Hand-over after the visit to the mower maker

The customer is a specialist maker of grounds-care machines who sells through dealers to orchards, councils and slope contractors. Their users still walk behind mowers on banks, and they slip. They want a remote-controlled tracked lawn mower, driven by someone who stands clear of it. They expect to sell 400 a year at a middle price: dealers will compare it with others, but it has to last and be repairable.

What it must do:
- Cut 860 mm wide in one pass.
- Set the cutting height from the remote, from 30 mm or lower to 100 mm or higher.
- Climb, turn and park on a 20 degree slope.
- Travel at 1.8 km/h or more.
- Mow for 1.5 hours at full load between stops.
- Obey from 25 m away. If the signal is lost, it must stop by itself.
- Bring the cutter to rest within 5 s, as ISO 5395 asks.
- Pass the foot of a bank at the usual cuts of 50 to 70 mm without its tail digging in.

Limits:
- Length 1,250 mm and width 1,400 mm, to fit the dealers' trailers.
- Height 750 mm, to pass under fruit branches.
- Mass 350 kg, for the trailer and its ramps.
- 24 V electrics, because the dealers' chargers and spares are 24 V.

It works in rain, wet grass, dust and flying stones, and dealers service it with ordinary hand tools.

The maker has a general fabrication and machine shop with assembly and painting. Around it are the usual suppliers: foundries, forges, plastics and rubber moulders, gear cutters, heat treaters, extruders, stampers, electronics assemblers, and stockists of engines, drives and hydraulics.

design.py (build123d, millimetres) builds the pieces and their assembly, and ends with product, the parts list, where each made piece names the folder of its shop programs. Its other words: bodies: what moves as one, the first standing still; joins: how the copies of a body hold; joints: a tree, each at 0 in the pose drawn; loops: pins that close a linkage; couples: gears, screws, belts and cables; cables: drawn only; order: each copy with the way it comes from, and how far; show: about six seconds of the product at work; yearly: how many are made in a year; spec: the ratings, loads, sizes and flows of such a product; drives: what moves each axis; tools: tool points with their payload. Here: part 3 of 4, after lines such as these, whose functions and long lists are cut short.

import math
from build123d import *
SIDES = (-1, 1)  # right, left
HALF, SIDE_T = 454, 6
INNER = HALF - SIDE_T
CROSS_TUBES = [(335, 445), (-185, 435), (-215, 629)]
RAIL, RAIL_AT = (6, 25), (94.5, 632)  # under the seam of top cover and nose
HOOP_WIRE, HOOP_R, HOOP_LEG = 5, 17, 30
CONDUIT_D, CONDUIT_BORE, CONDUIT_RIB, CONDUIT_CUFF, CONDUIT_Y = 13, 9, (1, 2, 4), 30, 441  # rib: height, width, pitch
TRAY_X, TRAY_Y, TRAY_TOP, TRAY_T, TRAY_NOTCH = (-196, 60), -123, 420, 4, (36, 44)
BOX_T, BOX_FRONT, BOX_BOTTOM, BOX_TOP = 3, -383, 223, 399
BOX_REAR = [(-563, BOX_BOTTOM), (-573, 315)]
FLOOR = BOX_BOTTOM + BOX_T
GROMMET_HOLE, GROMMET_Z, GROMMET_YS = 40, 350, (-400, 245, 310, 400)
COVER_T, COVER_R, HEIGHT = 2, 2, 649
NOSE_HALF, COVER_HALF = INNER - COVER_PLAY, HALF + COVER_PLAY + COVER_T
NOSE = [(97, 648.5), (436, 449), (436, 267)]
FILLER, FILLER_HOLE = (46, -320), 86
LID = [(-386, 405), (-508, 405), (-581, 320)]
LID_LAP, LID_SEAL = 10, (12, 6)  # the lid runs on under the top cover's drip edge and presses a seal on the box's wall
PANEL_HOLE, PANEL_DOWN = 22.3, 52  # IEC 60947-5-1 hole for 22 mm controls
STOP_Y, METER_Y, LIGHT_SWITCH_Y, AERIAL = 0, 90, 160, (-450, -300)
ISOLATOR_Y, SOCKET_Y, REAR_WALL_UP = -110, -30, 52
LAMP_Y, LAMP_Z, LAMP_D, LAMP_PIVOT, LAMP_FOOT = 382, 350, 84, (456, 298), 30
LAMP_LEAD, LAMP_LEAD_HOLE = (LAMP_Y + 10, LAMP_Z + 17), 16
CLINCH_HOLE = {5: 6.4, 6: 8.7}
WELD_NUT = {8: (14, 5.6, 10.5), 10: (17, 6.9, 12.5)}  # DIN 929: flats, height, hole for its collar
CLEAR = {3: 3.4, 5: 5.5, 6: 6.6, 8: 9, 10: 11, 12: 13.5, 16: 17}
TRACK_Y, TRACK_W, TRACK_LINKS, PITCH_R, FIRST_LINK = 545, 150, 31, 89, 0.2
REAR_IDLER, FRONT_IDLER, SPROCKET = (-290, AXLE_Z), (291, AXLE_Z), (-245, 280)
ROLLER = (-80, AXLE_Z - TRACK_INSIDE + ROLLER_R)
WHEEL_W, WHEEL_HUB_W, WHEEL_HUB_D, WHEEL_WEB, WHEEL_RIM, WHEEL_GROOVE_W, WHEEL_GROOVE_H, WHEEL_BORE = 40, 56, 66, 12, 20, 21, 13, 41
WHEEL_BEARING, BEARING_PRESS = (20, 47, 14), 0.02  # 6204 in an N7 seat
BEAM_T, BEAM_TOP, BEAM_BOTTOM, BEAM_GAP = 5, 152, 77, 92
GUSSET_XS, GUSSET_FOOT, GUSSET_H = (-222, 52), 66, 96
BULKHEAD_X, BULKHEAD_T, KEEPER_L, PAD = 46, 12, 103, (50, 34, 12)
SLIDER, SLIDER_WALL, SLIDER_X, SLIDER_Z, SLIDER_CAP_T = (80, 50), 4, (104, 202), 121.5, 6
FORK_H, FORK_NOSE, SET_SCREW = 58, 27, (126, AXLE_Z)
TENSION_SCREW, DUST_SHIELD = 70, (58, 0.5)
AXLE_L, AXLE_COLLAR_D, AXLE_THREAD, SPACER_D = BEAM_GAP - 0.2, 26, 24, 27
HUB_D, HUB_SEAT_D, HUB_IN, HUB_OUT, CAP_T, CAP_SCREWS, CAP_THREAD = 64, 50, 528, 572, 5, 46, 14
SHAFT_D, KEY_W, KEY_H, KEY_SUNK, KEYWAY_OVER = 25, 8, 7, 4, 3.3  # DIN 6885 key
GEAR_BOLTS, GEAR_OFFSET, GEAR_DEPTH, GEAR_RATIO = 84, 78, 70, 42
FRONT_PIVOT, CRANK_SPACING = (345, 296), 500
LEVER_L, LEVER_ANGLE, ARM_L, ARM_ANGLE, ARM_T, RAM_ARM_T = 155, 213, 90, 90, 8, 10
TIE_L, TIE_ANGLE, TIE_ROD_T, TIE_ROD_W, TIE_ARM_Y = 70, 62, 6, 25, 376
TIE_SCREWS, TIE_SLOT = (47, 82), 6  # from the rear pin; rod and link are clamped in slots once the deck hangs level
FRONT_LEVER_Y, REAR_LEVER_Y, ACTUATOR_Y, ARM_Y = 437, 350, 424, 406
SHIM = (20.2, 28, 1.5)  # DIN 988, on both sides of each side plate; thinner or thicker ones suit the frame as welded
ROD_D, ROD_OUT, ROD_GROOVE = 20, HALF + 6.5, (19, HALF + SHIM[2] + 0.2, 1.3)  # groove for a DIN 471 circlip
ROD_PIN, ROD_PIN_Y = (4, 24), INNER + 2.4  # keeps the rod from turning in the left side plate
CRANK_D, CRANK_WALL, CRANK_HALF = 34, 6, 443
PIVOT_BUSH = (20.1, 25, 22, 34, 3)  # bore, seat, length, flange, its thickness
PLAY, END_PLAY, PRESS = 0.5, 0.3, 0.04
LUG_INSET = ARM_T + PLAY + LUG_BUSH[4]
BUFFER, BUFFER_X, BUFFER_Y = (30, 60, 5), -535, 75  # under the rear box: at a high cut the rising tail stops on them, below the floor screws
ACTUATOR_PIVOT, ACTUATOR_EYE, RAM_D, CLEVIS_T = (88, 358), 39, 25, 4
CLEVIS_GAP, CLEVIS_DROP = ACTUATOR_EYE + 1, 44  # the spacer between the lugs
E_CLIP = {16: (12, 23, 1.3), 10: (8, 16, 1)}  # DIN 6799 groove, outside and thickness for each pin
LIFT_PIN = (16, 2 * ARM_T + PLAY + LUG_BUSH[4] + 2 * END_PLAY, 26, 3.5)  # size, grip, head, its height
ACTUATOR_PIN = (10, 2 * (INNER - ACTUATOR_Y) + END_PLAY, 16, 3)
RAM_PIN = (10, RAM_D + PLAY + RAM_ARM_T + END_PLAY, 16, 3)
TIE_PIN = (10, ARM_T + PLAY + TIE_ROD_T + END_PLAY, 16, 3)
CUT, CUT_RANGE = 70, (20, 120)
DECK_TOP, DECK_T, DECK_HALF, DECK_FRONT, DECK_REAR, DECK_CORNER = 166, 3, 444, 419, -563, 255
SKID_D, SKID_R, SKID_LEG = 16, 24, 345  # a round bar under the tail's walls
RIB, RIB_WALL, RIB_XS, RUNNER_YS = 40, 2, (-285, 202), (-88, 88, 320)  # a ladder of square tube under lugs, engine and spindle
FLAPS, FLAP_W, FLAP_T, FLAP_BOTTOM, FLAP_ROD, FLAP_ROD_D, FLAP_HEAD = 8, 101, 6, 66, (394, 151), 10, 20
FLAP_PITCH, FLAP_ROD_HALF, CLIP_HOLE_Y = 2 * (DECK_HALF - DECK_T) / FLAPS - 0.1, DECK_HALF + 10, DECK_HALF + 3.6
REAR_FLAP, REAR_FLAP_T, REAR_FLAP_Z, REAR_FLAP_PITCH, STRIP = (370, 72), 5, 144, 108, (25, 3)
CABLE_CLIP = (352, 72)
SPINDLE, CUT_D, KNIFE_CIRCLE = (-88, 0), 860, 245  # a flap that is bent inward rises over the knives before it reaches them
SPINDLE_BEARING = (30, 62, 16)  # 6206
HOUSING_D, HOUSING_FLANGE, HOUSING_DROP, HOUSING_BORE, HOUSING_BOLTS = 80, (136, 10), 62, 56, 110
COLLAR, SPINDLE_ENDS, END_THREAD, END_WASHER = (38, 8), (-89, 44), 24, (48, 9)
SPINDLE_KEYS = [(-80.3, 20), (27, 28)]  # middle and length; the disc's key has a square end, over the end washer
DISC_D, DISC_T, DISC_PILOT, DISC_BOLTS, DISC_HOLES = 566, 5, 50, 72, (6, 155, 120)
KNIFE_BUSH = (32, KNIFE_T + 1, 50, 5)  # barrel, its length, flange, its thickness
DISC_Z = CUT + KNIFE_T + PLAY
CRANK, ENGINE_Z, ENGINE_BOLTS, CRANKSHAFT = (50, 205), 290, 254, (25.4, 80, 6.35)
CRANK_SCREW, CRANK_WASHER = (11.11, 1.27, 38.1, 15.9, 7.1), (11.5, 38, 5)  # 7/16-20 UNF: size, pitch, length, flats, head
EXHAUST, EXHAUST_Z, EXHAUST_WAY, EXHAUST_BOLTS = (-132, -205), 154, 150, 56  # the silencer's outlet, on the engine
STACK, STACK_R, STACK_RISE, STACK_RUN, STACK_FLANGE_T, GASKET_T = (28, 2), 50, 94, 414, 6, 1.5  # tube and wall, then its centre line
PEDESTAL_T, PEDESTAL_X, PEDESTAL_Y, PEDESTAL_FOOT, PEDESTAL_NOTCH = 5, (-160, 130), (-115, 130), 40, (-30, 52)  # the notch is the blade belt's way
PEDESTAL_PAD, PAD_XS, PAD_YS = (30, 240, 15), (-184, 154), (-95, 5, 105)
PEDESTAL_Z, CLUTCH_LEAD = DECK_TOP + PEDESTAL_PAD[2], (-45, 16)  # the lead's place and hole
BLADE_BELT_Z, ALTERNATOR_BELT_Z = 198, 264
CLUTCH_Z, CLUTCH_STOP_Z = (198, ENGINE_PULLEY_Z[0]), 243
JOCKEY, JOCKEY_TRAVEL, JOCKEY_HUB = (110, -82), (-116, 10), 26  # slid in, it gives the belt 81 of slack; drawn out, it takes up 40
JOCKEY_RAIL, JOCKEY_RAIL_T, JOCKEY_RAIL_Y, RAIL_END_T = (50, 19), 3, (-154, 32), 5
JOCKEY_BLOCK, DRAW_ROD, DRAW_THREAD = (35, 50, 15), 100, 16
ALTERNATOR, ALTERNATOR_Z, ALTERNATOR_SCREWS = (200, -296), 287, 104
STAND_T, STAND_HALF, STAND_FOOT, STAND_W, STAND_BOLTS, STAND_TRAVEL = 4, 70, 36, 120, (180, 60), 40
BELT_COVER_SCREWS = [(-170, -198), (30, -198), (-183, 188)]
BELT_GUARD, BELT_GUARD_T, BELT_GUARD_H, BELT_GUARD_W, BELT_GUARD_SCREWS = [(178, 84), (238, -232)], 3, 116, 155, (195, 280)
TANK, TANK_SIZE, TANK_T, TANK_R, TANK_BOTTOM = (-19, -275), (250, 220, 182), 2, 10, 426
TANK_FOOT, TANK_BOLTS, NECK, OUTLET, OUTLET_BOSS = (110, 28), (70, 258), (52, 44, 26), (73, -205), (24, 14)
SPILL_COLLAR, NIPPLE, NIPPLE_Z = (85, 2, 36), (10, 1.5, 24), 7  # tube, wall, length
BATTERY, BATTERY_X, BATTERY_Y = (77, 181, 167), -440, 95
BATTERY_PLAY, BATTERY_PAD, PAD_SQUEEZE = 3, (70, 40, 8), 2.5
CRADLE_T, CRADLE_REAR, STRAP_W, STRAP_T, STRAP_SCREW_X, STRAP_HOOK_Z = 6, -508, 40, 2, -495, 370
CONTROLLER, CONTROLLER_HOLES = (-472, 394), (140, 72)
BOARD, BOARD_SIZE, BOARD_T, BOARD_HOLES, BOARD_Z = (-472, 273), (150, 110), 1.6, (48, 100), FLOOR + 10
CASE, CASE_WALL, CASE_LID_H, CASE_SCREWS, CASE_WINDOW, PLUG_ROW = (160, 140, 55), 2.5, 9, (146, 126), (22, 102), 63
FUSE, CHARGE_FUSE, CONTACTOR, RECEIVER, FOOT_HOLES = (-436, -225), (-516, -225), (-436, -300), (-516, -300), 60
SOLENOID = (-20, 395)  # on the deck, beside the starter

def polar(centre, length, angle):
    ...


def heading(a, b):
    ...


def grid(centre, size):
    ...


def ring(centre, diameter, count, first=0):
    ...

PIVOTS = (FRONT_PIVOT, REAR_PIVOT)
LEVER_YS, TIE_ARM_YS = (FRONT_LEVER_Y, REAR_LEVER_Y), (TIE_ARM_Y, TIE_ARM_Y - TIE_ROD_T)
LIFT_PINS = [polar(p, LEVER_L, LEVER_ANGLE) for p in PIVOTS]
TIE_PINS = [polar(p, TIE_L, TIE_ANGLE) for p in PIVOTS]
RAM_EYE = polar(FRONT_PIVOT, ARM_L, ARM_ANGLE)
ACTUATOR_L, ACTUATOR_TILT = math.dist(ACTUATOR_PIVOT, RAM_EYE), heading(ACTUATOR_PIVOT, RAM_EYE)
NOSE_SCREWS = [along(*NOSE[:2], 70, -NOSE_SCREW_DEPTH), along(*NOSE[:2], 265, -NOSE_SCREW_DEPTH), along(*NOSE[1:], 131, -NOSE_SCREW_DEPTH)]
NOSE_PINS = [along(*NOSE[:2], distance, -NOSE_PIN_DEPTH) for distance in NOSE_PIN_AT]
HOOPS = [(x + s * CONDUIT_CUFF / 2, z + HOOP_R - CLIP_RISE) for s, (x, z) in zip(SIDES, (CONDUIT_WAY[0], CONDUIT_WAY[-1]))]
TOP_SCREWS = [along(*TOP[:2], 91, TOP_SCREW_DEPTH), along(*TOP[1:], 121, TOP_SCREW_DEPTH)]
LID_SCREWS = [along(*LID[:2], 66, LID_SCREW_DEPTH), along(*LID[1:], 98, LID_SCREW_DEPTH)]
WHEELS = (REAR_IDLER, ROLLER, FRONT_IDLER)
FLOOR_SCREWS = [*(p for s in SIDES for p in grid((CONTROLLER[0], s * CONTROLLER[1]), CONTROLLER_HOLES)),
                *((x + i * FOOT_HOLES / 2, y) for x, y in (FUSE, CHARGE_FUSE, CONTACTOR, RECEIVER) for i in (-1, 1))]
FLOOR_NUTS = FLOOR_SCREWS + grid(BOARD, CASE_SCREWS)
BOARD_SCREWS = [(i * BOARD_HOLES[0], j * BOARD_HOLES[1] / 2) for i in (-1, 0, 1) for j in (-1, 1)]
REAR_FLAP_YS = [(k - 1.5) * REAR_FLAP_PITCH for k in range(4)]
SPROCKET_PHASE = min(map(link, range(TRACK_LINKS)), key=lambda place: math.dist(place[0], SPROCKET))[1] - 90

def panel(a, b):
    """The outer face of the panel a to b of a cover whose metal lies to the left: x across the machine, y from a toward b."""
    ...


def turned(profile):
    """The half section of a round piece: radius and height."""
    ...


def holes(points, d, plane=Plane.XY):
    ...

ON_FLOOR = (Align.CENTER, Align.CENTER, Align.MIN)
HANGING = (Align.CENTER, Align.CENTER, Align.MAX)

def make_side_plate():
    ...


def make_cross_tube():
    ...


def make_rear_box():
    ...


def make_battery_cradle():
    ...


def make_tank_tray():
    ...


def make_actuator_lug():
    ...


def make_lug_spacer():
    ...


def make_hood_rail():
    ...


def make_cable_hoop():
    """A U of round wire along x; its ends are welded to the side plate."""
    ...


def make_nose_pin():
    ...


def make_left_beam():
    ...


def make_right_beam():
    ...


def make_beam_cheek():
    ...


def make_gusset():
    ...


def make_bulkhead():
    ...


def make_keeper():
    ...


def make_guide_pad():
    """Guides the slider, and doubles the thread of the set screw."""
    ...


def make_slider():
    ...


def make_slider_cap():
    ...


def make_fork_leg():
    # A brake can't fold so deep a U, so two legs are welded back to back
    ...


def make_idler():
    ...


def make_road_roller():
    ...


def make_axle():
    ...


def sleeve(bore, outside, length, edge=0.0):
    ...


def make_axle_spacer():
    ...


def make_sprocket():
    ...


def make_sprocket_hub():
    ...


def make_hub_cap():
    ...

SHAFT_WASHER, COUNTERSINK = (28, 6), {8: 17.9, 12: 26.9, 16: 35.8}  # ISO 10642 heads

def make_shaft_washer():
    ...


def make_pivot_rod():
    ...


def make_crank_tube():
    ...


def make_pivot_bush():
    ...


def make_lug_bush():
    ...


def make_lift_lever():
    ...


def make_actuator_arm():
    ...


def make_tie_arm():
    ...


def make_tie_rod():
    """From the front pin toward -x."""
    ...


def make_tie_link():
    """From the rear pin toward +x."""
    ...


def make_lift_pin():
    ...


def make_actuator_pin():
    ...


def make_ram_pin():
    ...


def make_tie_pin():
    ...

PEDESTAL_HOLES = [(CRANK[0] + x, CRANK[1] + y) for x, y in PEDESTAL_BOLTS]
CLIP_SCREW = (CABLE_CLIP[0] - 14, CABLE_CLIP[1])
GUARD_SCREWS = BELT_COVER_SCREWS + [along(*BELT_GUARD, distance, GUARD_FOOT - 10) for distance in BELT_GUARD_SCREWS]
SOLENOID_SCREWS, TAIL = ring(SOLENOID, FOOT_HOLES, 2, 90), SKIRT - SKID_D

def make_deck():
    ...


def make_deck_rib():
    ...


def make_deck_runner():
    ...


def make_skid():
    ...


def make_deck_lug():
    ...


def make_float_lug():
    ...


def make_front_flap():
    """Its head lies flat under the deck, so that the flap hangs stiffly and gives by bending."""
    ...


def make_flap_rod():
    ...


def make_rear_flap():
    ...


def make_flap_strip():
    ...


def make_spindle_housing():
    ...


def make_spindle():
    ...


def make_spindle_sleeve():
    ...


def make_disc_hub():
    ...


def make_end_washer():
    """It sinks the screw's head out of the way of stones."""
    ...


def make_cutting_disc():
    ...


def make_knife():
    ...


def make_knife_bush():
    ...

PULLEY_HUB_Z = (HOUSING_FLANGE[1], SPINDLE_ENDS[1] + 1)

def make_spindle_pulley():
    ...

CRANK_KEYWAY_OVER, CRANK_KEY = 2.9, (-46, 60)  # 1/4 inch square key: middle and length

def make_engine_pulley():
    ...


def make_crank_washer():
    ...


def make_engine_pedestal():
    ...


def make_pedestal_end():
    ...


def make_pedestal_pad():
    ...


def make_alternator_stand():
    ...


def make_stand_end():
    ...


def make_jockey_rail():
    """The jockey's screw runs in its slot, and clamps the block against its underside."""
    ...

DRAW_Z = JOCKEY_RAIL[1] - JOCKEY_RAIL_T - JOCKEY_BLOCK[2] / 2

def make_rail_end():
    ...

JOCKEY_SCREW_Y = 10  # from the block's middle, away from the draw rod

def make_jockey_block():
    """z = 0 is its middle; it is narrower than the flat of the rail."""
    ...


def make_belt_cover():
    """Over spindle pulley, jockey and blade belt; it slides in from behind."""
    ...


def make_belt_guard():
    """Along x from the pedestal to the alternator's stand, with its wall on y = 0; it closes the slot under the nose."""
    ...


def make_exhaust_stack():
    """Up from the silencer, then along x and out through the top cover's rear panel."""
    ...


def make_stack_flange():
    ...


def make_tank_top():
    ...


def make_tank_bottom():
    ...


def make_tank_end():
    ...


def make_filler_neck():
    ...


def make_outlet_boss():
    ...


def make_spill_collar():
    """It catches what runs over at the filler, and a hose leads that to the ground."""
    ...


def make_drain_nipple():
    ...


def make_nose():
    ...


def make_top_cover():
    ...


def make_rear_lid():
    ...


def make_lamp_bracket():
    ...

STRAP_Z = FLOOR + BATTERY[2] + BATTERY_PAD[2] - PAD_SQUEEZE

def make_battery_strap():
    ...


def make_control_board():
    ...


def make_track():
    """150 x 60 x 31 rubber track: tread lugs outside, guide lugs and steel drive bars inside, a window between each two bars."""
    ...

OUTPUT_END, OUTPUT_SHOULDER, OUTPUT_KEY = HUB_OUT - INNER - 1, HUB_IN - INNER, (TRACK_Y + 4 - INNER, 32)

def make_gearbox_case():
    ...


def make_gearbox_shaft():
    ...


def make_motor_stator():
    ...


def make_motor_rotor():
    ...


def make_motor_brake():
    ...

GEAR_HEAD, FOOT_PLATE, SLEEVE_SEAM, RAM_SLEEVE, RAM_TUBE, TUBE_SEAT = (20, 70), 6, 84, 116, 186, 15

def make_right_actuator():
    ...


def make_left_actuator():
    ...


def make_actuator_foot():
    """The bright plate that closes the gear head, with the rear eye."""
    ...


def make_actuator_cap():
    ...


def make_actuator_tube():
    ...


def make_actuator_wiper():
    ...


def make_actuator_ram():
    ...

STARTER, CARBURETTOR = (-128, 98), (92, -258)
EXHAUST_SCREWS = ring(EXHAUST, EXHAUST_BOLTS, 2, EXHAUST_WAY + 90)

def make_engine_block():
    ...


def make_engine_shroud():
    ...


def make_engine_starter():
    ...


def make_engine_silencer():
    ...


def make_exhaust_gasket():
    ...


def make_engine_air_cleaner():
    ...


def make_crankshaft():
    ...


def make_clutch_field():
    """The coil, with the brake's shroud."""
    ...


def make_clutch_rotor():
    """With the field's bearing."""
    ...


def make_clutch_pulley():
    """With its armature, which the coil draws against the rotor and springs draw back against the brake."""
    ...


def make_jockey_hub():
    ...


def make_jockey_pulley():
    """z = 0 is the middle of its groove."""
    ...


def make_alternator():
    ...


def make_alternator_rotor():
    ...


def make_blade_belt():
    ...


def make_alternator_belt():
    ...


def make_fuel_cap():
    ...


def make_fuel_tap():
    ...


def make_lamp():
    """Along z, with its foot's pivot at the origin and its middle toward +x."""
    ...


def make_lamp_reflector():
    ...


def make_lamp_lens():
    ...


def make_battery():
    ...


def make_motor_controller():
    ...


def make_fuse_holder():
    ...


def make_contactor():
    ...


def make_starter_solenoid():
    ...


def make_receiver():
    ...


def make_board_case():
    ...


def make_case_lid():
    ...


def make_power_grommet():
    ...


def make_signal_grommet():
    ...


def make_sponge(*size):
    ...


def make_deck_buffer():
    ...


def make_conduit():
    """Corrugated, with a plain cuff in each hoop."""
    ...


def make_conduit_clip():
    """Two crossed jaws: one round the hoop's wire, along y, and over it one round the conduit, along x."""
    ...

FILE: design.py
def make_dust_shield():
    """Pressed steel with two round beads; the spacer clamps it on the bearing's inner ring."""
    (d, t), bore = DUST_SHIELD, WHEEL_BEARING[0] / 2 + 0.1
    face = [(bore, 0), (SPACER_D / 2 + 0.5, 0), (16, 2.5), (18, 2.5), (19.5, 1), (21, 2.5), (23, 2.5), (24.5, 1), (26, 2.5), (d / 2 - 1, 2.5), (d / 2, 1)]
    with BuildPart() as part:
        revolve(turned(face + [(r, z + t) for r, z in face[::-1]]), Axis.Z)
    return part.part


def control(head, depth):
    """A 22 mm panel control: z = 0 is the panel's face, and its M22 x 1 barrel points to -z."""
    with BuildPart() as part:
        revolve(turned([(0, -depth), (10, -depth), (10, -14), (11, -14), (11, 0), *head, (0, head[-1][1])]), Axis.Z)
    return part.part


def make_stop_button():
    return control([(20, 0), (20, 2), (12, 2), (12, 14), (20, 16), (20, 28, 8)], 36)


def make_voltmeter():
    return control([(14.5, 0), (14.5, 9, 2)], 36)


def make_light_switch():
    return control([(12.5, 0), (12.5, 2), (9, 3), (9, 5)], 32)


def make_charging_socket():
    return control([(14, 0), (14, 3), (12, 3), (12, 11, 2)], 26)


def make_isolator():
    """Fitted from inside: z = 0 is the panel's inner face."""
    with BuildPart() as part:
        revolve(turned([(0, -34), (25, -34, 4), (25, 0), (11, 0), (11, 14), (5, 14), (5, 20), (0, 20)]), Axis.Z)
        with Locations((0, 0, 18)):
            Box(19, 5, 17, align=ON_FLOOR)
        extrude(holes(ring((0, 0), 28, 2), 8), -46)
    return part.part


def make_aerial():
    with BuildPart() as part:
        revolve(turned([(0, -10), (3, -10), (3, 0), (6.5, 0), (6.5, 24), (4, 105, 3), (0, 105)]), Axis.Z)
    return part.part


def make_grommet(hole, wall):
    r, lip = hole / 2, 1.5 if hole > 20 else 0.8
    with BuildPart() as part:
        revolve(turned([(r - 2.5, -wall - 2), (r, -wall - 2), (r + lip, -wall - 0.5), (r + lip, -wall), (r, -wall), (r, 0), (r + 3, 0), (r + 3, 2.5), (r - 2.5, 2.5)]), Axis.Z)
    return part.part


def make_cable_clip():
    reach = CABLE_CLIP[0] - CLIP_SCREW[0]
    with BuildPart() as part:
        with BuildSketch(Plane.XZ):
            with Locations((reach, 5)):
                Circle(5)
            with Locations((-7, 0)):
                Rectangle(reach + 7, 1.6, align=Align.MIN)
            with Locations((reach, 5)):
                Circle(3.6, mode=Mode.SUBTRACT)
        extrude(amount=6, both=True)
        Hole(CLEAR[6] / 2)
    return part.part


# Standard parts

HEXAGON = {5: (8, 3.5, 4.7, 6.2), 6: (10, 4, 5.2, 7), 8: (13, 5.3, 6.8, 9.2), 10: (16, 6.4, 8.4, 11.4), 12: (18, 7.5, 10.8, 14), 16: (24, 10, 14.8, 19.6)}  # flats, head, nut, lock nut
WASHER = {6: (6.4, 12, 1.6), 8: (8.4, 16, 1.6), 10: (10.5, 20, 2), 12: (13, 24, 2.5)}
LARGE_WASHER, LOCK_WASHER = (10.5, 30, 2.5), {10: (10.7, 16.6, 2.5), 11: (11.4, 18.5, 2.5)}


def hexagon(flats, height):
    r, edge = flats / 2, flats * 0.06
    with BuildPart() as part:
        with BuildSketch():
            RegularPolygon(r, 6, major_radius=False)
        extrude(amount=height)
        revolve(turned([(0, 0), (r * 1.2, 0), (r * 1.2, height - edge), (r * 0.98, height), (0, height)]), Axis.Z, mode=Mode.INTERSECT)
    return part.part


def shank(d, length):
    return turned([(0, -length), (d * 0.42, -length), (d / 2, d * 0.08 - length), (d / 2, 0), (0, 0)])


def make_hex_screw(d, length):
    with BuildPart() as part:
        add(hexagon(*HEXAGON[d][:2]))
        revolve(shank(d, length), Axis.Z)
    return part.part


def make_crank_screw():
    d, _, length, flats, head = CRANK_SCREW
    with BuildPart() as part:
        add(hexagon(flats, head))
        revolve(shank(d, length), Axis.Z)
    return part.part


def socket_screw(d, length, head, socket):
    top = head[-1][1]
    with BuildPart() as part:
        revolve(turned([(0, head[0][1]), *head, (0, top)]), Axis.Z)
        revolve(shank(d, length), Axis.Z)
        with BuildSketch(Plane.XY.offset(top)):
            RegularPolygon(socket / 2, 6, major_radius=False)
        extrude(amount=-d * 0.4, mode=Mode.SUBTRACT)
    return part.part


def make_cap_screw(d, length):
    r = {3: 2.75, 5: 4.25, 6: 5, 8: 6.5}[d]
    return socket_screw(d, length, [(r, 0), (r, d * 0.9), (r - d * 0.1, d)], {3: 2.5, 5: 4, 6: 5, 8: 6}[d])


def make_countersunk_screw(d, length):
    r = COUNTERSINK[d] / 2
    return socket_screw(d, length, [(d / 2, d / 2 - r), (r, 0)], d * 0.625)


def make_threaded_rod(d, length):
    with BuildPart() as part:
        Cylinder(d / 2, length, align=HANGING)
    return part.part


def make_nut(d, flats, height, lock=0.0):
    with BuildPart() as part:
        add(hexagon(flats, height))
        if lock:
            Cylinder(flats * 0.45, lock, align=ON_FLOOR)
        Hole(d / 2)
    return part.part


def make_lock_nut(d):
    return make_nut(d, HEXAGON[d][0], *HEXAGON[d][2:])


def make_weld_nut(d):
    flats, height, collar = WELD_NUT[d]
    with BuildPart() as part:
        add(hexagon(flats, height))
        Cylinder(collar / 2 - 0.05, 0.9, align=HANGING)
        Hole(d / 2)
    return part.part


def make_clinch_nut(d):
    r, h = {5: (4.35, 2), 6: (5.5, 4)}[d]
    with BuildPart() as part:
        revolve(turned([(d / 2, -0.9), (CLINCH_HOLE[d] / 2, -0.9), (CLINCH_HOLE[d] / 2, 0), (r, 0), (r, h), (d / 2, h)]), Axis.Z)
    return part.part


def make_clip(root, outside, t, mouth):
    with BuildPart() as part:
        with BuildSketch():
            Circle(outside / 2)
            Circle(root / 2, mode=Mode.SUBTRACT)
            Rectangle(outside, mouth, align=(Align.MIN, Align.CENTER), mode=Mode.SUBTRACT)
        extrude(amount=t)
    return part.part


def make_dowel(d, length):
    with BuildPart() as part:
        Cylinder(d / 2, length, align=ON_FLOOR)
    return part.part


def make_key(length, width=KEY_W, height=KEY_H, square_end=False):
    with BuildPart() as part:
        with BuildSketch():
            SlotOverall(length, width)
            if square_end:
                Rectangle(length / 2, width, align=(Align.MAX, Align.CENTER))
        extrude(amount=height)
    return part.part


def make_spring_clip():
    """An R-clip: the straight leg goes through the rod, and the other springs round it."""
    wire, r = 2.4, FLAP_ROD_D / 2 + 1.2
    with BuildPart() as part:
        with BuildLine(Plane.XZ) as path:
            Line((0, -16), (0, 15))
            TangentArc((0, 15), (6.4, 11.6), tangent=(0, 1))
            for point in (polar((0, 0), r, 35), polar((0, 0), r, -35), (6.5, -13)):
                last = path.edges()[-1]
                TangentArc((last @ 1), point, tangent=last % 1)
        sweep(holes([(0, 0)], wire, Plane.XY.offset(-16)), path.wire())
    return part.part


def raceway(r, width, play=0):
    return [(r + play, 0.3 * width + play), (r + play - 1, 0.4 * width + play), (r + play - 1, 0.6 * width - play), (r + play, 0.7 * width - play)]


def make_inner_ring(bore, outside, width):
    r = bore / 2 + 0.16 * (outside - bore)
    with BuildPart() as part:
        revolve(turned([(bore / 2, 0), (r, 0), *raceway(r, width), (r, width), (bore / 2, width)]), Axis.Z)
    return part.part


def make_outer_ring(bore, outside, width):
    """With the balls and seals, which lie a little below its faces."""
    r0, r1, r2, play = bore / 2 + 0.16 * (outside - bore), outside / 2 - 0.16 * (outside - bore), outside / 2, 0.05
    with BuildPart() as part:
        revolve(turned([(r0 + play, 0.4), (r1, 0.4), (r1, 0), (r2, 0), (r2, width), (r1, width), (r1, width - 0.4), (r0 + play, width - 0.4), *raceway(r0, width, play)[::-1]]), Axis.Z)
    return part.part


# Places

UP, DOWN, AHEAD, ASTERN, LEFT, RIGHT = (0, 0, 1), (0, 0, -1), (1, 0, 0), (-1, 0, 0), (0, 1, 0), (0, -1, 0)


def at(point, z, way=UP, angle=0):
    """Over a point of the plan, with the piece's z up or down and its x at that angle."""
    return Plane((*point, z), x_dir=(*polar((0, 0), 1, angle), 0), z_dir=way).location


def across(point, y, way, angle=0):
    """At a point of the side view, with the piece's z toward that side and its x at that angle."""
    x, z = polar((0, 0), 1, angle)
    return Plane((point[0], y, point[1]), x_dir=(x, 0, z), z_dir=(0, way, 0)).location


def beside(point, y):
    return Pos(point[0], y, point[1])


def lengthwise(x, y, z, way=1):
    return Plane((x, y, z), x_dir=(0, way, 0), z_dir=(way, 0, 0)).location


def gear_motor(s):
    return across(SPROCKET, s * INNER, s, 90)


def actuator(s):
    return beside(ACTUATOR_PIVOT, s * ACTUATOR_Y) * Rot(0, -ACTUATOR_TILT, 0)


def lamp(s):
    return Plane((LAMP_PIVOT[0], s * LAMP_Y, LAMP_PIVOT[1]), x_dir=UP, z_dir=AHEAD).location


def on_lid(y, out=0):
    return panel(*LID[1:]).location * Pos(y, PANEL_DOWN, out)


def on_rear_wall(y, out=0):
    return panel(*BOX_REAR[::-1]).location * Pos(y, math.dist(*BOX_REAR) - REAR_WALL_UP, out)


def key_in(d, z):
    return Plane((d / 2 - KEY_SUNK, 0, z), x_dir=UP, z_dir=AHEAD).location


if __name__ == "__main__":
    engine, spindle, along_x, flip = at(CRANK, ENGINE_Z), at(SPINDLE, DECK_TOP), Rot(0, 90, 0), Rot(180, 0, 0)
    axles = [(w, s * TRACK_Y) for s in SIDES for w in WHEELS]
    axle_ends = [across(w, y, way) for w, y in axles for way in SIDES]
    cranks = [(k, s) for k in (0, 1) for s in SIDES]
    knives = [(polar(SPINDLE, KNIFE_CIRCLE, angle), angle) for angle in (-90, 90)]
    set_screws = [across(SET_SCREW, s * TRACK_Y + way * (BEAM_GAP / 2 + BEAM_T), way) for s in SIDES for way in SIDES]
    gear_screws = [across(p, s * HALF, s) for s in SIDES for p in grid(SPROCKET, (GEAR_BOLTS, GEAR_BOLTS))]
    rod_ends = [across(PIVOTS[k], s * HALF, s) for k, s in cranks]
    nose_screws = [across(p, s * HALF, s) for s in SIDES for p in NOSE_SCREWS]
    cover_screws = [across(p, s * COVER_HALF, s) for s in SIDES for p in LID_SCREWS + TOP_SCREWS]
    lift_pins = [across(LIFT_PINS[0], s * (FRONT_LEVER_Y + ARM_T / 2 + END_PLAY), s) for s in SIDES]
    lift_pins += [across(LIFT_PINS[1], s * (REAR_LEVER_Y - LUG_INSET - ARM_T / 2 - END_PLAY), -s) for s in SIDES]
    tie_pins = [across(TIE_PINS[k], s * (TIE_ARM_YS[k] - ARM_T / 2), -s) for k, s in cranks]
    tie_screws = [across(polar(TIE_PINS[1], x, 0), s * (TIE_ARM_YS[1] + ARM_T / 2 + PLAY), -s) for s in SIDES for x in TIE_SCREWS]
    actuator_pins = [across(ACTUATOR_PIVOT, s * INNER, s, 90) for s in SIDES]
    ram_pins = [across(RAM_EYE, s * (ACTUATOR_Y + RAM_D / 2), s) for s in SIDES]
    housing_bolts, disc_bolts = ring(SPINDLE, HOUSING_BOLTS, 4), ring(SPINDLE, DISC_BOLTS, 4, 45)
    engine_bolts, alternator_screws = ring(CRANK, ENGINE_BOLTS, 4, 45), ring(ALTERNATOR, ALTERNATOR_SCREWS, 2, -45)
    stand_bolts, tank_bolts = grid(ALTERNATOR, STAND_BOLTS), grid(TANK, TANK_BOLTS)
    shaft_ends = [at(SPINDLE, DISC_Z, DOWN), at(SPINDLE, DECK_TOP + PULLEY_HUB_Z[1])]
    crank_end, clutch, pedestal_end = at(CRANK, CLUTCH_Z[0], DOWN), at(CRANK, CLUTCH_Z[0]), CRANK[1] + PEDESTAL_Y[1]
    outlet, rail_top, draw_z = engine * at(EXHAUST, EXHAUST_Z, UP, EXHAUST_WAY), DECK_TOP + JOCKEY_RAIL[1], DECK_TOP + DRAW_Z
    block = (JOCKEY[0], JOCKEY[1] - JOCKEY_SCREW_Y)
    deck_under, tank_top, rear_flap_x = DECK_TOP - DECK_T, TANK_BOTTOM + TANK_SIZE[2], DECK_REAR - REAR_FLAP_T
    w6, w8, w10, w12 = (WASHER[d][2] for d in (6, 8, 10, 12))
    board_screws = [(BOARD[0] + x, BOARD[1] + y) for x, y in BOARD_SCREWS]
    lamp_middle = Pos(LAMP_Z - LAMP_PIVOT[1], 0, 0)
    controls = [on_lid(y, -COVER_T) * flip for y in (STOP_Y, METER_Y, LIGHT_SWITCH_Y)]

    def each(piece, places):
        return [place * piece for place in places]

    assembly = Compound(children=[
        *each(make_side_plate(), [Pos(0, s * (INNER + SIDE_T / 2), 0) for s in SIDES]),  # Side plate
        *each(make_cross_tube(), [across(p, 0, 1) for p in CROSS_TUBES]),  # Cross tube
        Location() * make_rear_box(),  # Rear box-1
        Pos(0, 0, FLOOR) * make_battery_cradle(),  # Battery cradle-1
        Pos(0, 0, TRAY_TOP - TRAY_T) * make_tank_tray(),  # Tank tray-1
        *each(make_actuator_lug(), [beside(ACTUATOR_PIVOT, s * ACTUATOR_Y + way * (CLEVIS_GAP + CLEVIS_T) / 2) for s in SIDES for way in SIDES]),  # Actuator lug
        *each(make_lug_spacer(), [across(polar(ACTUATOR_PIVOT, CLEVIS_DROP, -90), s * ACTUATOR_Y, s) for s in SIDES]),  # Lug spacer

        across(RAIL_AT, 0, 1) * make_hood_rail(),  # Hood rail-1
        *each(make_cable_hoop(), [Plane((x, s * INNER, z), x_dir=(0, -s, 0), z_dir=AHEAD).location for s in SIDES for x, z in HOOPS]),  # Cable hoop
        *each(make_conduit(), [Pos(0, s * CONDUIT_Y, 0) for s in SIDES]),  # Conduit
        *each(make_conduit_clip(), [at((x, s * CONDUIT_Y), z - HOOP_R, UP, 90 - s * 90) for s in SIDES for x, z in HOOPS]),  # Conduit clip
        *each(make_nose_pin(), [across(p, s * INNER, -s) for s in SIDES for p in NOSE_PINS]),  # Nose pin
        Location() * make_right_beam(),  # Right beam-1
        Location() * make_left_beam(),  # Left beam-1
        *each(make_beam_cheek(), [Pos(0, s * (TRACK_Y - BEAM_GAP / 2 - BEAM_T / 2), 0) for s in SIDES]),  # Beam cheek
        *each(make_gusset(), [at((x, s * HALF), BEAM_TOP, UP, 90 - s * 90) for s in SIDES for x in GUSSET_XS]),  # Gusset
        *each(make_bulkhead(), [Pos(BULKHEAD_X, s * TRACK_Y, SLIDER_Z) for s in SIDES]),  # Bulkhead
        *each(make_keeper(), [Pos(BULKHEAD_X + BULKHEAD_T, s * TRACK_Y, SLIDER_Z - SLIDER[1] / 2 - 0.5) for s in SIDES]),  # Keeper
        *each(make_guide_pad(), [across(SET_SCREW, s * TRACK_Y + way * (BEAM_GAP - BEAM_T) / 2, -1) for s in SIDES for way in SIDES]),  # Guide pad
        *each(make_slider(), [lengthwise(SLIDER_X[0], s * TRACK_Y, SLIDER_Z) for s in SIDES]),  # Slider
        *each(make_slider_cap(), [lengthwise(SLIDER_X[0], s * TRACK_Y, SLIDER_Z) for s in SIDES]),  # Slider cap
        *each(make_fork_leg(), [beside(FRONT_IDLER, s * TRACK_Y) * Rot(turn, 0, 0) for s in SIDES for turn in (180, 0)]),  # Fork leg
        *each(make_hex_screw(12, TENSION_SCREW), [lengthwise(SLIDER_X[0] - SLIDER_CAP_T - TENSION_SCREW, s * TRACK_Y, SLIDER_Z, -1) for s in SIDES]),  # Tension screw
        *each(make_nut(12, 18, 6), [lengthwise(BULKHEAD_X, s * TRACK_Y, SLIDER_Z, -1) for s in SIDES]),  # Tension nut
        *each(make_hex_screw(10, 25), [p * Pos(0, 0, 25 - BEAM_T - (BEAM_GAP - SLIDER[0]) / 2) for p in set_screws]),  # Set screw
        *each(make_nut(10, 16, 8.4), [p * Pos(0, 0, w10) for p in set_screws]),  # Set nut
        *each(sleeve(*WASHER[10]), set_screws),  # Set washer
        *each(make_idler(), [across(w, y, 1) for w, y in axles if w != ROLLER]),  # Idler
        *each(make_road_roller(), [across(w, y, 1) for w, y in axles if w == ROLLER]),  # Road roller
        *each(make_axle(), [across(w, y, 1) for w, y in axles]),  # Axle
        *each(make_inner_ring(*WHEEL_BEARING), [p * Pos(0, 0, WHEEL_HUB_W / 2 - WHEEL_BEARING[2]) for p in axle_ends]),  # Wheel bearing inner
        *each(make_outer_ring(*WHEEL_BEARING), [p * Pos(0, 0, WHEEL_HUB_W / 2 - WHEEL_BEARING[2]) for p in axle_ends]),  # Wheel bearing outer
        *each(make_dust_shield(), [p * Pos(0, 0, WHEEL_HUB_W / 2) for p in axle_ends]),  # Dust shield
        *each(make_axle_spacer(), [p * Pos(0, 0, WHEEL_HUB_W / 2 + DUST_SHIELD[1]) for p in axle_ends]),  # Axle spacer
        *each(sleeve(*LARGE_WASHER), [p * Pos(0, 0, BEAM_GAP / 2 + BEAM_T) for p in axle_ends]),  # Axle washer
        *each(make_hex_screw(10, 25), [p * Pos(0, 0, BEAM_GAP / 2 + BEAM_T + LARGE_WASHER[2]) for p in axle_ends]),  # Axle screw
        *each(make_track(), [Pos(0, s * TRACK_Y, 0) for s in SIDES]),  # Track
        *each(make_gearbox_case(), map(gear_motor, SIDES)),  # Gearbox case
        *each(make_gearbox_shaft(), map(gear_motor, SIDES)),  # Gearbox shaft
        *each(make_motor_stator(), [gear_motor(s) * Pos(GEAR_OFFSET, 0) for s in SIDES]),  # Motor stator
        *each(make_motor_rotor(), [gear_motor(s) * Pos(GEAR_OFFSET, 0) for s in SIDES]),  # Motor rotor
        *each(make_motor_brake(), [gear_motor(s) * Pos(GEAR_OFFSET, 0) for s in SIDES]),  # Motor brake
        *each(sleeve(*WASHER[8]), gear_screws),  # Gearbox washer
        *each(make_hex_screw(8, 20), [p * Pos(0, 0, w8) for p in gear_screws]),  # Gearbox screw
        *each(make_key(OUTPUT_KEY[1]), [gear_motor(s) * key_in(SHAFT_D, OUTPUT_KEY[0]) for s in SIDES]),  # Sprocket key
        *each(make_sprocket_hub(), [across(SPROCKET, s * HUB_IN, s, 90) for s in SIDES]),  # Sprocket hub
        *each(make_sprocket(), [across(SPROCKET, s * TRACK_Y, s, SPROCKET_PHASE) for s in SIDES]),  # Sprocket
        *each(make_hub_cap(), [across(SPROCKET, s * HUB_OUT, s, 90) for s in SIDES]),  # Hub cap
        *each(make_cap_screw(8, 16), [across(p, s * (HUB_OUT + CAP_T), s) for s in SIDES for p in ring(SPROCKET, CAP_SCREWS, 2)]),  # Cap screw
        *each(make_shaft_washer(), [across(SPROCKET, s * (HUB_OUT + CAP_T), s) for s in SIDES]),  # Shaft washer
        *each(make_countersunk_screw(8, 30), [across(SPROCKET, s * (HUB_OUT + CAP_T + SHAFT_WASHER[1]), s) for s in SIDES]),  # Shaft screw

        *each(make_pivot_rod(), [across(p, 0, 1) for p in PIVOTS]),  # Pivot rod
        *each(make_dowel(*ROD_PIN), [lengthwise(x - ROD_PIN[1] / 2, ROD_PIN_Y, z) for x, z in PIVOTS]),  # Rod pin
        *each(make_clip(ROD_GROOVE[0], 25, 1.2, 2), [across(PIVOTS[k], s * ROD_GROOVE[1], s, -90) for k, s in cranks]),  # Circlip
        *each(sleeve(*SHIM), rod_ends + [across(PIVOTS[k], s * (CRANK_HALF + PIVOT_BUSH[4]), s) for k, s in cranks]),  # Shim
        *each(make_crank_tube(), [across(p, 0, 1) for p in PIVOTS]),  # Crank tube
        *each(make_pivot_bush(), [across(PIVOTS[k], s * CRANK_HALF, s) for k, s in cranks]),  # Pivot bush
        *each(make_lift_lever(), [across(PIVOTS[k], s * LEVER_YS[k], s, LEVER_ANGLE) for k, s in cranks]),  # Lift lever
        *each(make_tie_arm(), [across(PIVOTS[k], s * TIE_ARM_YS[k], s, TIE_ANGLE) for k, s in cranks]),  # Tie arm
        *each(make_actuator_arm(), [across(FRONT_PIVOT, s * ARM_Y, s, ARM_ANGLE) for s in SIDES]),  # Actuator arm
        *each(make_tie_rod(), [across(TIE_PINS[0], s * (TIE_ARM_YS[0] + ARM_T / 2 + PLAY + TIE_ROD_T / 2), s) for s in SIDES]),  # Tie rod
        *each(make_tie_link(), [across(TIE_PINS[1], s * (TIE_ARM_YS[1] + ARM_T / 2 + PLAY + TIE_ROD_T / 2), s) for s in SIDES]),  # Tie link
        *each(sleeve(*WASHER[8]), tie_screws),  # Tie washer
        *each(make_hex_screw(8, 25), [p * Pos(0, 0, w8) for p in tie_screws]),  # Tie screw
        *each(make_lock_nut(8), [p * Pos(0, 0, -2 * TIE_ROD_T) * flip for p in tie_screws]),  # Tie nut
        *each(make_lift_pin(), lift_pins),  # Lift pin
        *each(make_clip(*E_CLIP[16], 10.2), [p * Pos(0, 0, -LIFT_PIN[1]) * flip * Rot(0, 0, 180) for p in lift_pins]),  # Lift pin clip
        *each(make_tie_pin(), tie_pins),  # Tie pin
        *each(make_actuator_pin(), actuator_pins),  # Actuator pin
        *each(make_ram_pin(), ram_pins),  # Ram pin
        *each(make_clip(*E_CLIP[10], 6.5), [p * Pos(0, 0, -size[1]) * flip * Rot(0, 0, 180) for group, size in ((tie_pins, TIE_PIN), (actuator_pins, ACTUATOR_PIN), (ram_pins, RAM_PIN)) for p in group]),  # Pin clip
        actuator(-1) * make_right_actuator(),  # Right actuator-1
        actuator(1) * make_left_actuator(),  # Left actuator-1
        *each(make_actuator_foot(), map(actuator, SIDES)),  # Actuator foot
        *each(make_actuator_cap(), [actuator(s) * Pos(48, -s * 12, 102) for s in SIDES]),  # Actuator cap
        *each(make_actuator_tube(), [actuator(s) * Pos(RAM_SLEEVE, 0) * along_x for s in SIDES]),  # Actuator tube
        *each(make_actuator_wiper(), [actuator(s) * Pos(RAM_TUBE, 0) * along_x for s in SIDES]),  # Actuator wiper
        *each(make_actuator_ram(), [actuator(s) * along_x * Rot(0, 0, 90) for s in SIDES]),  # Actuator ram

        Location() * make_deck(),  # Deck-1
        *each(make_deck_rib(), [across((x, deck_under - RIB / 2), 0, 1) for x in RIB_XS]),  # Deck rib
        *each(make_deck_runner(), [lengthwise(sum(RIB_XS) / 2, y, deck_under - RIB / 2) for y in RUNNER_YS]),  # Deck runner
        Pos(0, 0, DECK_TOP - TAIL - SKID_D / 2) * make_skid(),  # Skid-1
        *each(make_deck_lug(), [beside(LIFT_PINS[0], s * (FRONT_LEVER_Y - LUG_INSET)) for s in SIDES]),  # Deck lug
        *each(make_float_lug(), [beside(LIFT_PINS[1], s * (REAR_LEVER_Y - LUG_INSET)) for s in SIDES]),  # Float lug
        *each(make_lug_bush(), [across(LIFT_PINS[0], s * (FRONT_LEVER_Y - LUG_INSET + ARM_T / 2), s) for s in SIDES]),  # Lug bush
        *each(make_front_flap(), [beside(FLAP_ROD, (k - (FLAPS - 1) / 2) * FLAP_PITCH) for k in range(FLAPS)]),  # Front flap
        across(FLAP_ROD, 0, 1, 45) * make_flap_rod(),  # Flap rod-1
        *each(sleeve(*WASHER[10]), [across(FLAP_ROD, s * DECK_HALF, s) for s in SIDES]),  # Flap rod washer
        *each(make_spring_clip(), [beside(FLAP_ROD, s * CLIP_HOLE_Y) * Rot(0, 45, 0) for s in SIDES]),  # Spring clip
        lengthwise(rear_flap_x, 0, REAR_FLAP_Z) * make_rear_flap(),  # Rear flap-1
        lengthwise(rear_flap_x - STRIP[1], 0, REAR_FLAP_Z) * make_flap_strip(),  # Flap strip-1
        *each(make_hex_screw(6, 20), [lengthwise(rear_flap_x - STRIP[1], y, REAR_FLAP_Z, -1) for y in REAR_FLAP_YS]),  # Flap screw
        *each(make_lock_nut(6), [lengthwise(DECK_REAR + DECK_T, y, REAR_FLAP_Z) for y in REAR_FLAP_YS]),  # Flap nut
        at(CLIP_SCREW, DECK_TOP) * make_cable_clip(),  # Cable clip-1
        at(CLIP_SCREW, DECK_TOP + 1.6) * make_hex_screw(6, 16),  # Clip screw-1
        at(CLIP_SCREW, deck_under, DOWN) * make_lock_nut(6),  # Clip nut-1

        spindle * make_spindle_housing(),  # Spindle housing-1
        *each(make_hex_screw(10, 30), [at(p, DECK_TOP + HOUSING_FLANGE[1]) for p in housing_bolts]),  # Housing screw
        *each(make_lock_nut(10), [at(p, deck_under, DOWN) for p in housing_bolts]),  # Housing nut
        *each(make_inner_ring(*SPINDLE_BEARING), [spindle * Pos(0, 0, z) for z in (-HOUSING_DROP, HOUSING_FLANGE[1] - SPINDLE_BEARING[2])]),  # Spindle bearing inner
        *each(make_outer_ring(*SPINDLE_BEARING), [spindle * Pos(0, 0, z) for z in (-HOUSING_DROP, HOUSING_FLANGE[1] - SPINDLE_BEARING[2])]),  # Spindle bearing outer
        spindle * make_spindle(),  # Spindle-1
        spindle * Pos(0, 0, SPINDLE_BEARING[2] - HOUSING_DROP) * make_spindle_sleeve(),  # Spindle sleeve-1
        spindle * key_in(SPINDLE_BEARING[0], SPINDLE_KEYS[0][0]) * make_key(SPINDLE_KEYS[0][1], square_end=True),  # Disc key-1
        spindle * key_in(SPINDLE_BEARING[0], SPINDLE_KEYS[1][0]) * make_key(SPINDLE_KEYS[1][1]),  # Pulley key-1
        spindle * make_disc_hub(),  # Disc hub-1
        spindle * make_spindle_pulley(),  # Spindle pulley-1
        *each(make_end_washer(), shaft_ends),  # End washer
        *each(make_countersunk_screw(12, 30), [p * Pos(0, 0, END_WASHER[1]) for p in shaft_ends]),  # End screw
        at(SPINDLE, DISC_Z) * make_cutting_disc(),  # Cutting disc-1
        *each(sleeve(*LOCK_WASHER[10]), [at(p, DISC_Z, DOWN) for p in disc_bolts]),  # Disc washer
        *each(make_hex_screw(10, 20), [at(p, DISC_Z - LOCK_WASHER[10][2], DOWN) for p in disc_bolts]),  # Disc screw
        *each(make_knife(), [at(p, CUT, UP, angle) for p, angle in knives]),  # Knife
        *each(make_knife_bush(), [at(p, DISC_Z, DOWN) for p, _ in knives]),  # Knife bush
        *each(make_countersunk_screw(16, 40), [at(p, DISC_Z - KNIFE_BUSH[1] - KNIFE_BUSH[3], DOWN) for p, _ in knives]),  # Knife screw
        *each(make_lock_nut(16), [at(p, DISC_Z + DISC_T) for p, _ in knives]),  # Knife nut

        *each(make_pedestal_pad(), [at((CRANK[0] + x, CRANK[1] + PAD_YS[1]), DECK_TOP) for x in PAD_XS]),  # Pedestal pad
        at(CRANK, PEDESTAL_Z) * make_engine_pedestal(),  # Engine pedestal-1
        Pos(CRANK[0], pedestal_end - PEDESTAL_T / 2, PEDESTAL_Z) * make_pedestal_end(),  # Pedestal end-1
        across((CRANK[0], CLUTCH_STOP_Z), pedestal_end - PEDESTAL_T, -1) * make_weld_nut(10),  # Clutch stop nut-1
        across((CRANK[0], CLUTCH_STOP_Z), pedestal_end, 1) * make_hex_screw(10, 50),  # Clutch stop-1
        across((CRANK[0] + CLUTCH_LEAD[0], CLUTCH_STOP_Z), pedestal_end, 1) * make_grommet(CLUTCH_LEAD[1], PEDESTAL_T),  # Clutch grommet-1
        *each(sleeve(*LOCK_WASHER[10]), [at(p, PEDESTAL_Z + PEDESTAL_T) for p in PEDESTAL_HOLES]),  # Pedestal washer
        *each(make_hex_screw(10, 20), [at(p, PEDESTAL_Z + PEDESTAL_T + LOCK_WASHER[10][2]) for p in PEDESTAL_HOLES]),  # Pedestal screw
        engine * make_engine_block(),  # Engine block-1
        engine * make_engine_shroud(),  # Engine shroud-1
        engine * Pos(*STARTER) * make_engine_starter(),  # Engine starter-1
        engine * make_engine_silencer(),  # Engine silencer-1
        engine * make_engine_air_cleaner(),  # Engine air cleaner-1
        engine * make_crankshaft(),  # Crankshaft-1
        *each(sleeve(*LOCK_WASHER[10]), [at(p, ENGINE_Z - PEDESTAL_T, DOWN) for p in engine_bolts]),  # Engine washer
        *each(make_hex_screw(10, 25), [at(p, ENGINE_Z - PEDESTAL_T - LOCK_WASHER[10][2], DOWN) for p in engine_bolts]),  # Engine screw
        engine * Pos(KEY_SUNK - CRANKSHAFT[2] + CRANK_KEYWAY_OVER - 0.1, 0) * key_in(CRANKSHAFT[0], CRANK_KEY[0]) * make_key(CRANK_KEY[1], CRANKSHAFT[2], CRANKSHAFT[2]),  # Crank key-1
        engine * make_engine_pulley(),  # Engine pulley-1
        clutch * make_clutch_field(),  # Clutch field-1
        clutch * make_clutch_rotor(),  # Clutch rotor-1
        clutch * make_clutch_pulley(),  # Clutch pulley-1
        crank_end * make_crank_washer(),  # Crank washer-1
        crank_end * Pos(0, 0, CRANK_WASHER[2]) * sleeve(*LOCK_WASHER[11]),  # Crank lock washer-1
        crank_end * Pos(0, 0, CRANK_WASHER[2] + LOCK_WASHER[11][2]) * make_crank_screw(),  # Crank screw-1
        outlet * make_exhaust_gasket(),  # Exhaust gasket-1
        outlet * Pos(0, 0, GASKET_T) * make_stack_flange(),  # Stack flange-1
        outlet * Pos(0, 0, GASKET_T + 1) * make_exhaust_stack(),  # Exhaust stack-1
        *each(make_hex_screw(8, 20), [engine * at(p, EXHAUST_Z + GASKET_T + STACK_FLANGE_T) for p in EXHAUST_SCREWS]),  # Exhaust screw
        at((JOCKEY[0], 0), DECK_TOP) * make_jockey_rail(),  # Jockey rail-1
        at((JOCKEY[0], JOCKEY_RAIL_Y[0]), DECK_TOP) * make_rail_end(),  # Rail end-1
        at(block, draw_z) * make_jockey_block(),  # Jockey block-1
        across((JOCKEY[0], draw_z), block[1] - JOCKEY_BLOCK[1] / 2 + DRAW_THREAD, 1) * make_threaded_rod(8, DRAW_ROD),  # Draw rod-1
        across((JOCKEY[0], draw_z), JOCKEY_RAIL_Y[0] - RAIL_END_T, -1) * make_lock_nut(8),  # Draw nut-1
        at(JOCKEY, rail_top) * make_jockey_hub(),  # Jockey hub-1
        at(JOCKEY, BLADE_BELT_Z) * make_jockey_pulley(),  # Jockey pulley-1
        at(JOCKEY, rail_top + JOCKEY_HUB) * sleeve(*WASHER[12]),  # Jockey washer-1
        at(JOCKEY, rail_top + JOCKEY_HUB + w12) * make_hex_screw(12, 45),  # Jockey screw-1
        Pos(0, 0, BLADE_BELT_Z) * make_blade_belt(),  # Blade belt-1
        Pos(0, 0, ALTERNATOR_BELT_Z) * make_alternator_belt(),  # Alternator belt-1
        Pos(0, 0, DECK_TOP) * make_belt_cover(),  # Belt cover-1
        at(BELT_GUARD[0], DECK_TOP, UP, heading(*BELT_GUARD)) * make_belt_guard(),  # Belt guard-1
        *each(make_clinch_nut(6), [at(p, deck_under, DOWN) for p in GUARD_SCREWS]),  # Guard nut
        *each(make_hex_screw(6, 12), [at(p, DECK_TOP + (COVER_T if p in BELT_COVER_SCREWS else BELT_GUARD_T)) for p in GUARD_SCREWS]),  # Guard screw
        at(SOLENOID, DECK_TOP, UP, 90) * make_starter_solenoid(),  # Starter solenoid-1
        *each(make_lock_nut(5), [at(p, deck_under, DOWN) for p in SOLENOID_SCREWS]),  # Solenoid nut
        *each(make_cap_screw(5, 16), [at(p, DECK_TOP + 4) for p in SOLENOID_SCREWS]),  # Solenoid screw
        at(ALTERNATOR, DECK_TOP) * make_alternator_stand(),  # Alternator stand-1
        at((ALTERNATOR[0], ALTERNATOR[1] - (STAND_W - STAND_T) / 2), DECK_TOP) * make_stand_end(),  # Stand end-1
        *each(sleeve(*WASHER[8]), [at(p, DECK_TOP + STAND_T) for p in stand_bolts]),  # Stand washer
        *each(make_hex_screw(8, 20), [at(p, DECK_TOP + STAND_T + w8) for p in stand_bolts]),  # Stand screw
        *each(make_weld_nut(8), [at(p, deck_under, DOWN) for p in stand_bolts]),  # Stand nut
        at(ALTERNATOR, ALTERNATOR_Z) * make_alternator(),  # Alternator-1
        at(ALTERNATOR, ALTERNATOR_Z) * make_alternator_rotor(),  # Alternator rotor-1
        *each(make_hex_screw(8, 20), [at(p, ALTERNATOR_Z - STAND_T, DOWN) for p in alternator_screws]),  # Alternator screw

        at(TANK, TANK_BOTTOM + TANK_SIZE[2] / 2) * make_tank_top(),  # Tank top-1
        at(TANK, TANK_BOTTOM + TANK_SIZE[2] / 2) * make_tank_bottom(),  # Tank bottom-1
        *each(make_tank_end(), [at((TANK[0], TANK[1] + s * TANK_SIZE[1] / 2), TRAY_TOP, UP, 90 - s * 90) for s in SIDES]),  # Tank end
        at(FILLER, tank_top) * make_filler_neck(),  # Filler neck-1
        at(FILLER, tank_top) * make_spill_collar(),  # Spill collar-1
        lengthwise(FILLER[0] - SPILL_COLLAR[0] / 2 + SPILL_COLLAR[1] + 1, FILLER[1], tank_top + NIPPLE_Z, -1) * make_drain_nipple(),  # Drain nipple-1
        at(OUTLET, TANK_BOTTOM, DOWN) * make_outlet_boss(),  # Outlet boss-1
        at(FILLER, tank_top + NECK[2]) * make_fuel_cap(),  # Fuel cap-1
        at(OUTLET, TANK_BOTTOM - OUTLET_BOSS[1], DOWN) * make_fuel_tap(),  # Fuel tap-1
        *each(make_hex_screw(6, 12), [at(p, TRAY_TOP + TANK_T) for p in tank_bolts]),  # Tank screw
        *each(make_clinch_nut(6), [at(p, TRAY_TOP - TRAY_T, DOWN) for p in tank_bolts]),  # Tank nut

        Location() * make_nose(),  # Nose-1
        Location() * make_top_cover(),  # Top cover-1
        Location() * make_rear_lid(),  # Rear lid-1
        Pos(BOX_FRONT - BOX_T / 2, 0, LID[0][1] - COVER_T) * make_sponge(LID_SEAL[0], 2 * INNER - 4, LID_SEAL[1]),  # Lid seal-1
        *each(make_clinch_nut(6), [across(p, s * (NOSE_HALF - COVER_T), -s) for s in SIDES for p in NOSE_SCREWS]),  # Nose nut
        *each(sleeve(*WASHER[6]), nose_screws + cover_screws),  # Cover washer
        *each(make_hex_screw(6, 16), [p * Pos(0, 0, w6) for p in nose_screws]),  # Nose screw
        *each(make_hex_screw(6, 12), [p * Pos(0, 0, w6) for p in cover_screws]),  # Cover screw
        *each(make_lamp_bracket(), [beside(LAMP_PIVOT, s * LAMP_Y) for s in SIDES]),  # Lamp bracket
        *each(make_hex_screw(8, 16), [lengthwise(NOSE[2][0] + COVER_T, s * LAMP_Y, LAMP_PIVOT[1]) for s in SIDES]),  # Bracket screw
        *each(make_lock_nut(8), [lengthwise(NOSE[2][0] - COVER_T, s * LAMP_Y, LAMP_PIVOT[1], -1) for s in SIDES]),  # Bracket nut
        *each(make_lamp(), map(lamp, SIDES)),  # Lamp
        *each(make_lamp_reflector(), [lamp(s) * lamp_middle for s in SIDES]),  # Lamp reflector
        *each(make_lamp_lens(), [lamp(s) * lamp_middle for s in SIDES]),  # Lamp lens
        *each(make_cap_screw(6, 45), [across(LAMP_PIVOT, s * (LAMP_Y + LAMP_FOOT / 2 + COVER_T), s) for s in SIDES]),  # Lamp screw
        *each(make_lock_nut(6), [across(LAMP_PIVOT, s * (LAMP_Y - LAMP_FOOT / 2 - COVER_T), -s) for s in SIDES]),  # Lamp nut

        *each(make_battery(), [at((BATTERY_X, s * BATTERY_Y), FLOOR) for s in SIDES]),  # Battery
        *each(make_battery_strap(), [Pos(0, s * BATTERY_Y, 0) for s in SIDES]),  # Battery strap
        *each(make_sponge(*BATTERY_PAD), [Pos(BATTERY_X + 2, s * BATTERY_Y, STRAP_Z) for s in SIDES]),  # Battery pad
        *each(make_cap_screw(6, 10), [at((STRAP_SCREW_X, s * BATTERY_Y), FLOOR + CRADLE_T + STRAP_T) for s in SIDES]),  # Strap screw
        *each(make_motor_controller(), [at((CONTROLLER[0], s * CONTROLLER[1]), FLOOR) for s in SIDES]),  # Motor controller
        at(FUSE, FLOOR) * make_fuse_holder(),  # Main fuse-1
        at(CHARGE_FUSE, FLOOR) * make_fuse_holder(),  # Charge fuse-1
        at(CONTACTOR, FLOOR) * make_contactor(),  # Contactor-1
        at(RECEIVER, FLOOR) * make_receiver(),  # Receiver-1
        *each(make_clinch_nut(5), [at(p, BOX_BOTTOM, DOWN) for p in FLOOR_NUTS]),  # Floor nut
        *each(make_cap_screw(5, 10), [at(p, FLOOR + 4) for p in FLOOR_SCREWS]),  # Floor screw
        *each(make_deck_buffer(), [at((BUFFER_X, s * BUFFER_Y), BOX_BOTTOM) for s in SIDES]),  # Deck buffer
        at(BOARD, FLOOR) * make_board_case(),  # Board case-1
        at(BOARD, BOARD_Z) * make_control_board(),  # Control board-1
        *each(make_cap_screw(3, 8), [at(p, BOARD_Z + BOARD_T) for p in board_screws]),  # Board screw
        at(BOARD, FLOOR + CASE[2], DOWN) * make_case_lid(),  # Case lid-1
        at(BOARD, FLOOR + CASE[2]) * make_power_grommet(),  # Power grommet-1
        at(BOARD, FLOOR + CASE[2]) * make_signal_grommet(),  # Signal grommet-1

        *each(make_cap_screw(5, 60), [at(p, FLOOR + CASE[2]) for p in grid(BOARD, CASE_SCREWS)]),  # Case screw
        *each(make_grommet(GROMMET_HOLE, BOX_T), [lengthwise(BOX_FRONT, y, GROMMET_Z) for y in GROMMET_YS]),  # Grommet
        *each(make_grommet(LAMP_LEAD_HOLE, COVER_T), [lengthwise(NOSE[2][0], s * LAMP_LEAD[0], LAMP_LEAD[1]) for s in SIDES]),  # Lamp grommet
        on_lid(STOP_Y) * make_stop_button(),  # Stop button-1
        on_lid(METER_Y) * make_voltmeter(),  # Voltmeter-1
        on_lid(LIGHT_SWITCH_Y) * make_light_switch(),  # Light switch-1
        on_rear_wall(SOCKET_Y) * make_charging_socket(),  # Charging socket-1
        on_rear_wall(ISOLATOR_Y, -BOX_T) * make_isolator(),  # Isolator-1
        *each(make_nut(22, 26, 4), [*controls, on_rear_wall(SOCKET_Y, -BOX_T) * flip, on_rear_wall(ISOLATOR_Y)]),  # Panel nut
        at(AERIAL, LID[0][1]) * make_aerial(),  # Aerial-1
        at(AERIAL, LID[0][1] - COVER_T, DOWN) * make_nut(6, 10, 5.2),  # Aerial nut-1
    ])


# The product

ORANGE, BLACK, ZINC = "#f0521c paint", "black paint", "zinc steel"
S235, S355, DC01, C45, IRON, BRONZE = "mild steel S235", "structural steel S355", "steel DC01", "steel C45", "cast iron", "phosphor bronze"
FREE_CUTTING = "free-cutting steel 11SMnPb30"
MADE = [
    (S235, ORANGE, "Cross tube, Hood rail, Cable hoop, Rear box, Battery cradle, Tank tray, Actuator lug, Lug spacer, Right beam, Left beam, Beam cheek, Gusset, "
                   "Bulkhead, Keeper, Guide pad, Slider, Slider cap, Fork leg, Nose pin, Deck rib, Deck runner, Skid, Deck lug, Float lug, Pedestal pad, Jockey rail, Rail end"),
    (S355, ORANGE, "Side plate, Deck"),
    (DC01, ORANGE, "Nose, Top cover, Rear lid"),
    (S235, BLACK, "Engine pedestal, Pedestal end, Alternator stand, Stand end, Belt guard, Tie rod, Tie link, Hub cap, Filler neck, Outlet boss, Spill collar, Drain nipple, "
                  "Exhaust stack, Stack flange"),
    (DC01, BLACK, "Tank top, Tank bottom, Tank end, Belt cover"),
    (S355, BLACK, "Sprocket, Sprocket hub, Cutting disc"),
    (S355, ZINC, "Crank tube, Lift lever, Tie arm, Actuator arm"),
    (S235, ZINC, "Flap rod, Flap strip, Jockey block"),
    (DC01, ZINC, "Battery strap"),
    (IRON, BLACK, "Idler, Road roller, Spindle housing, Spindle pulley"),
    (C45, ZINC, "Axle, Pivot rod, Lift pin, Actuator pin, Tie pin, Spindle, Disc hub, Engine pulley, End washer, Crank washer"),
    (FREE_CUTTING, ZINC, "Axle spacer, Spindle sleeve, Shaft washer"),
    (BRONZE, BRONZE, "Pivot bush, Lug bush"),
    ("alloy steel 42CrMo4", BLACK, "Knife"),
    ("alloy steel 42CrMo4", ZINC, "Knife bush, Ram pin"),
    ("stainless steel 304", "stainless steel 304", "Lamp bracket"),
    ("rubber NR", "black rubber", "Front flap, Rear flap"),
    ("FR4", "green", "Control board"),
]
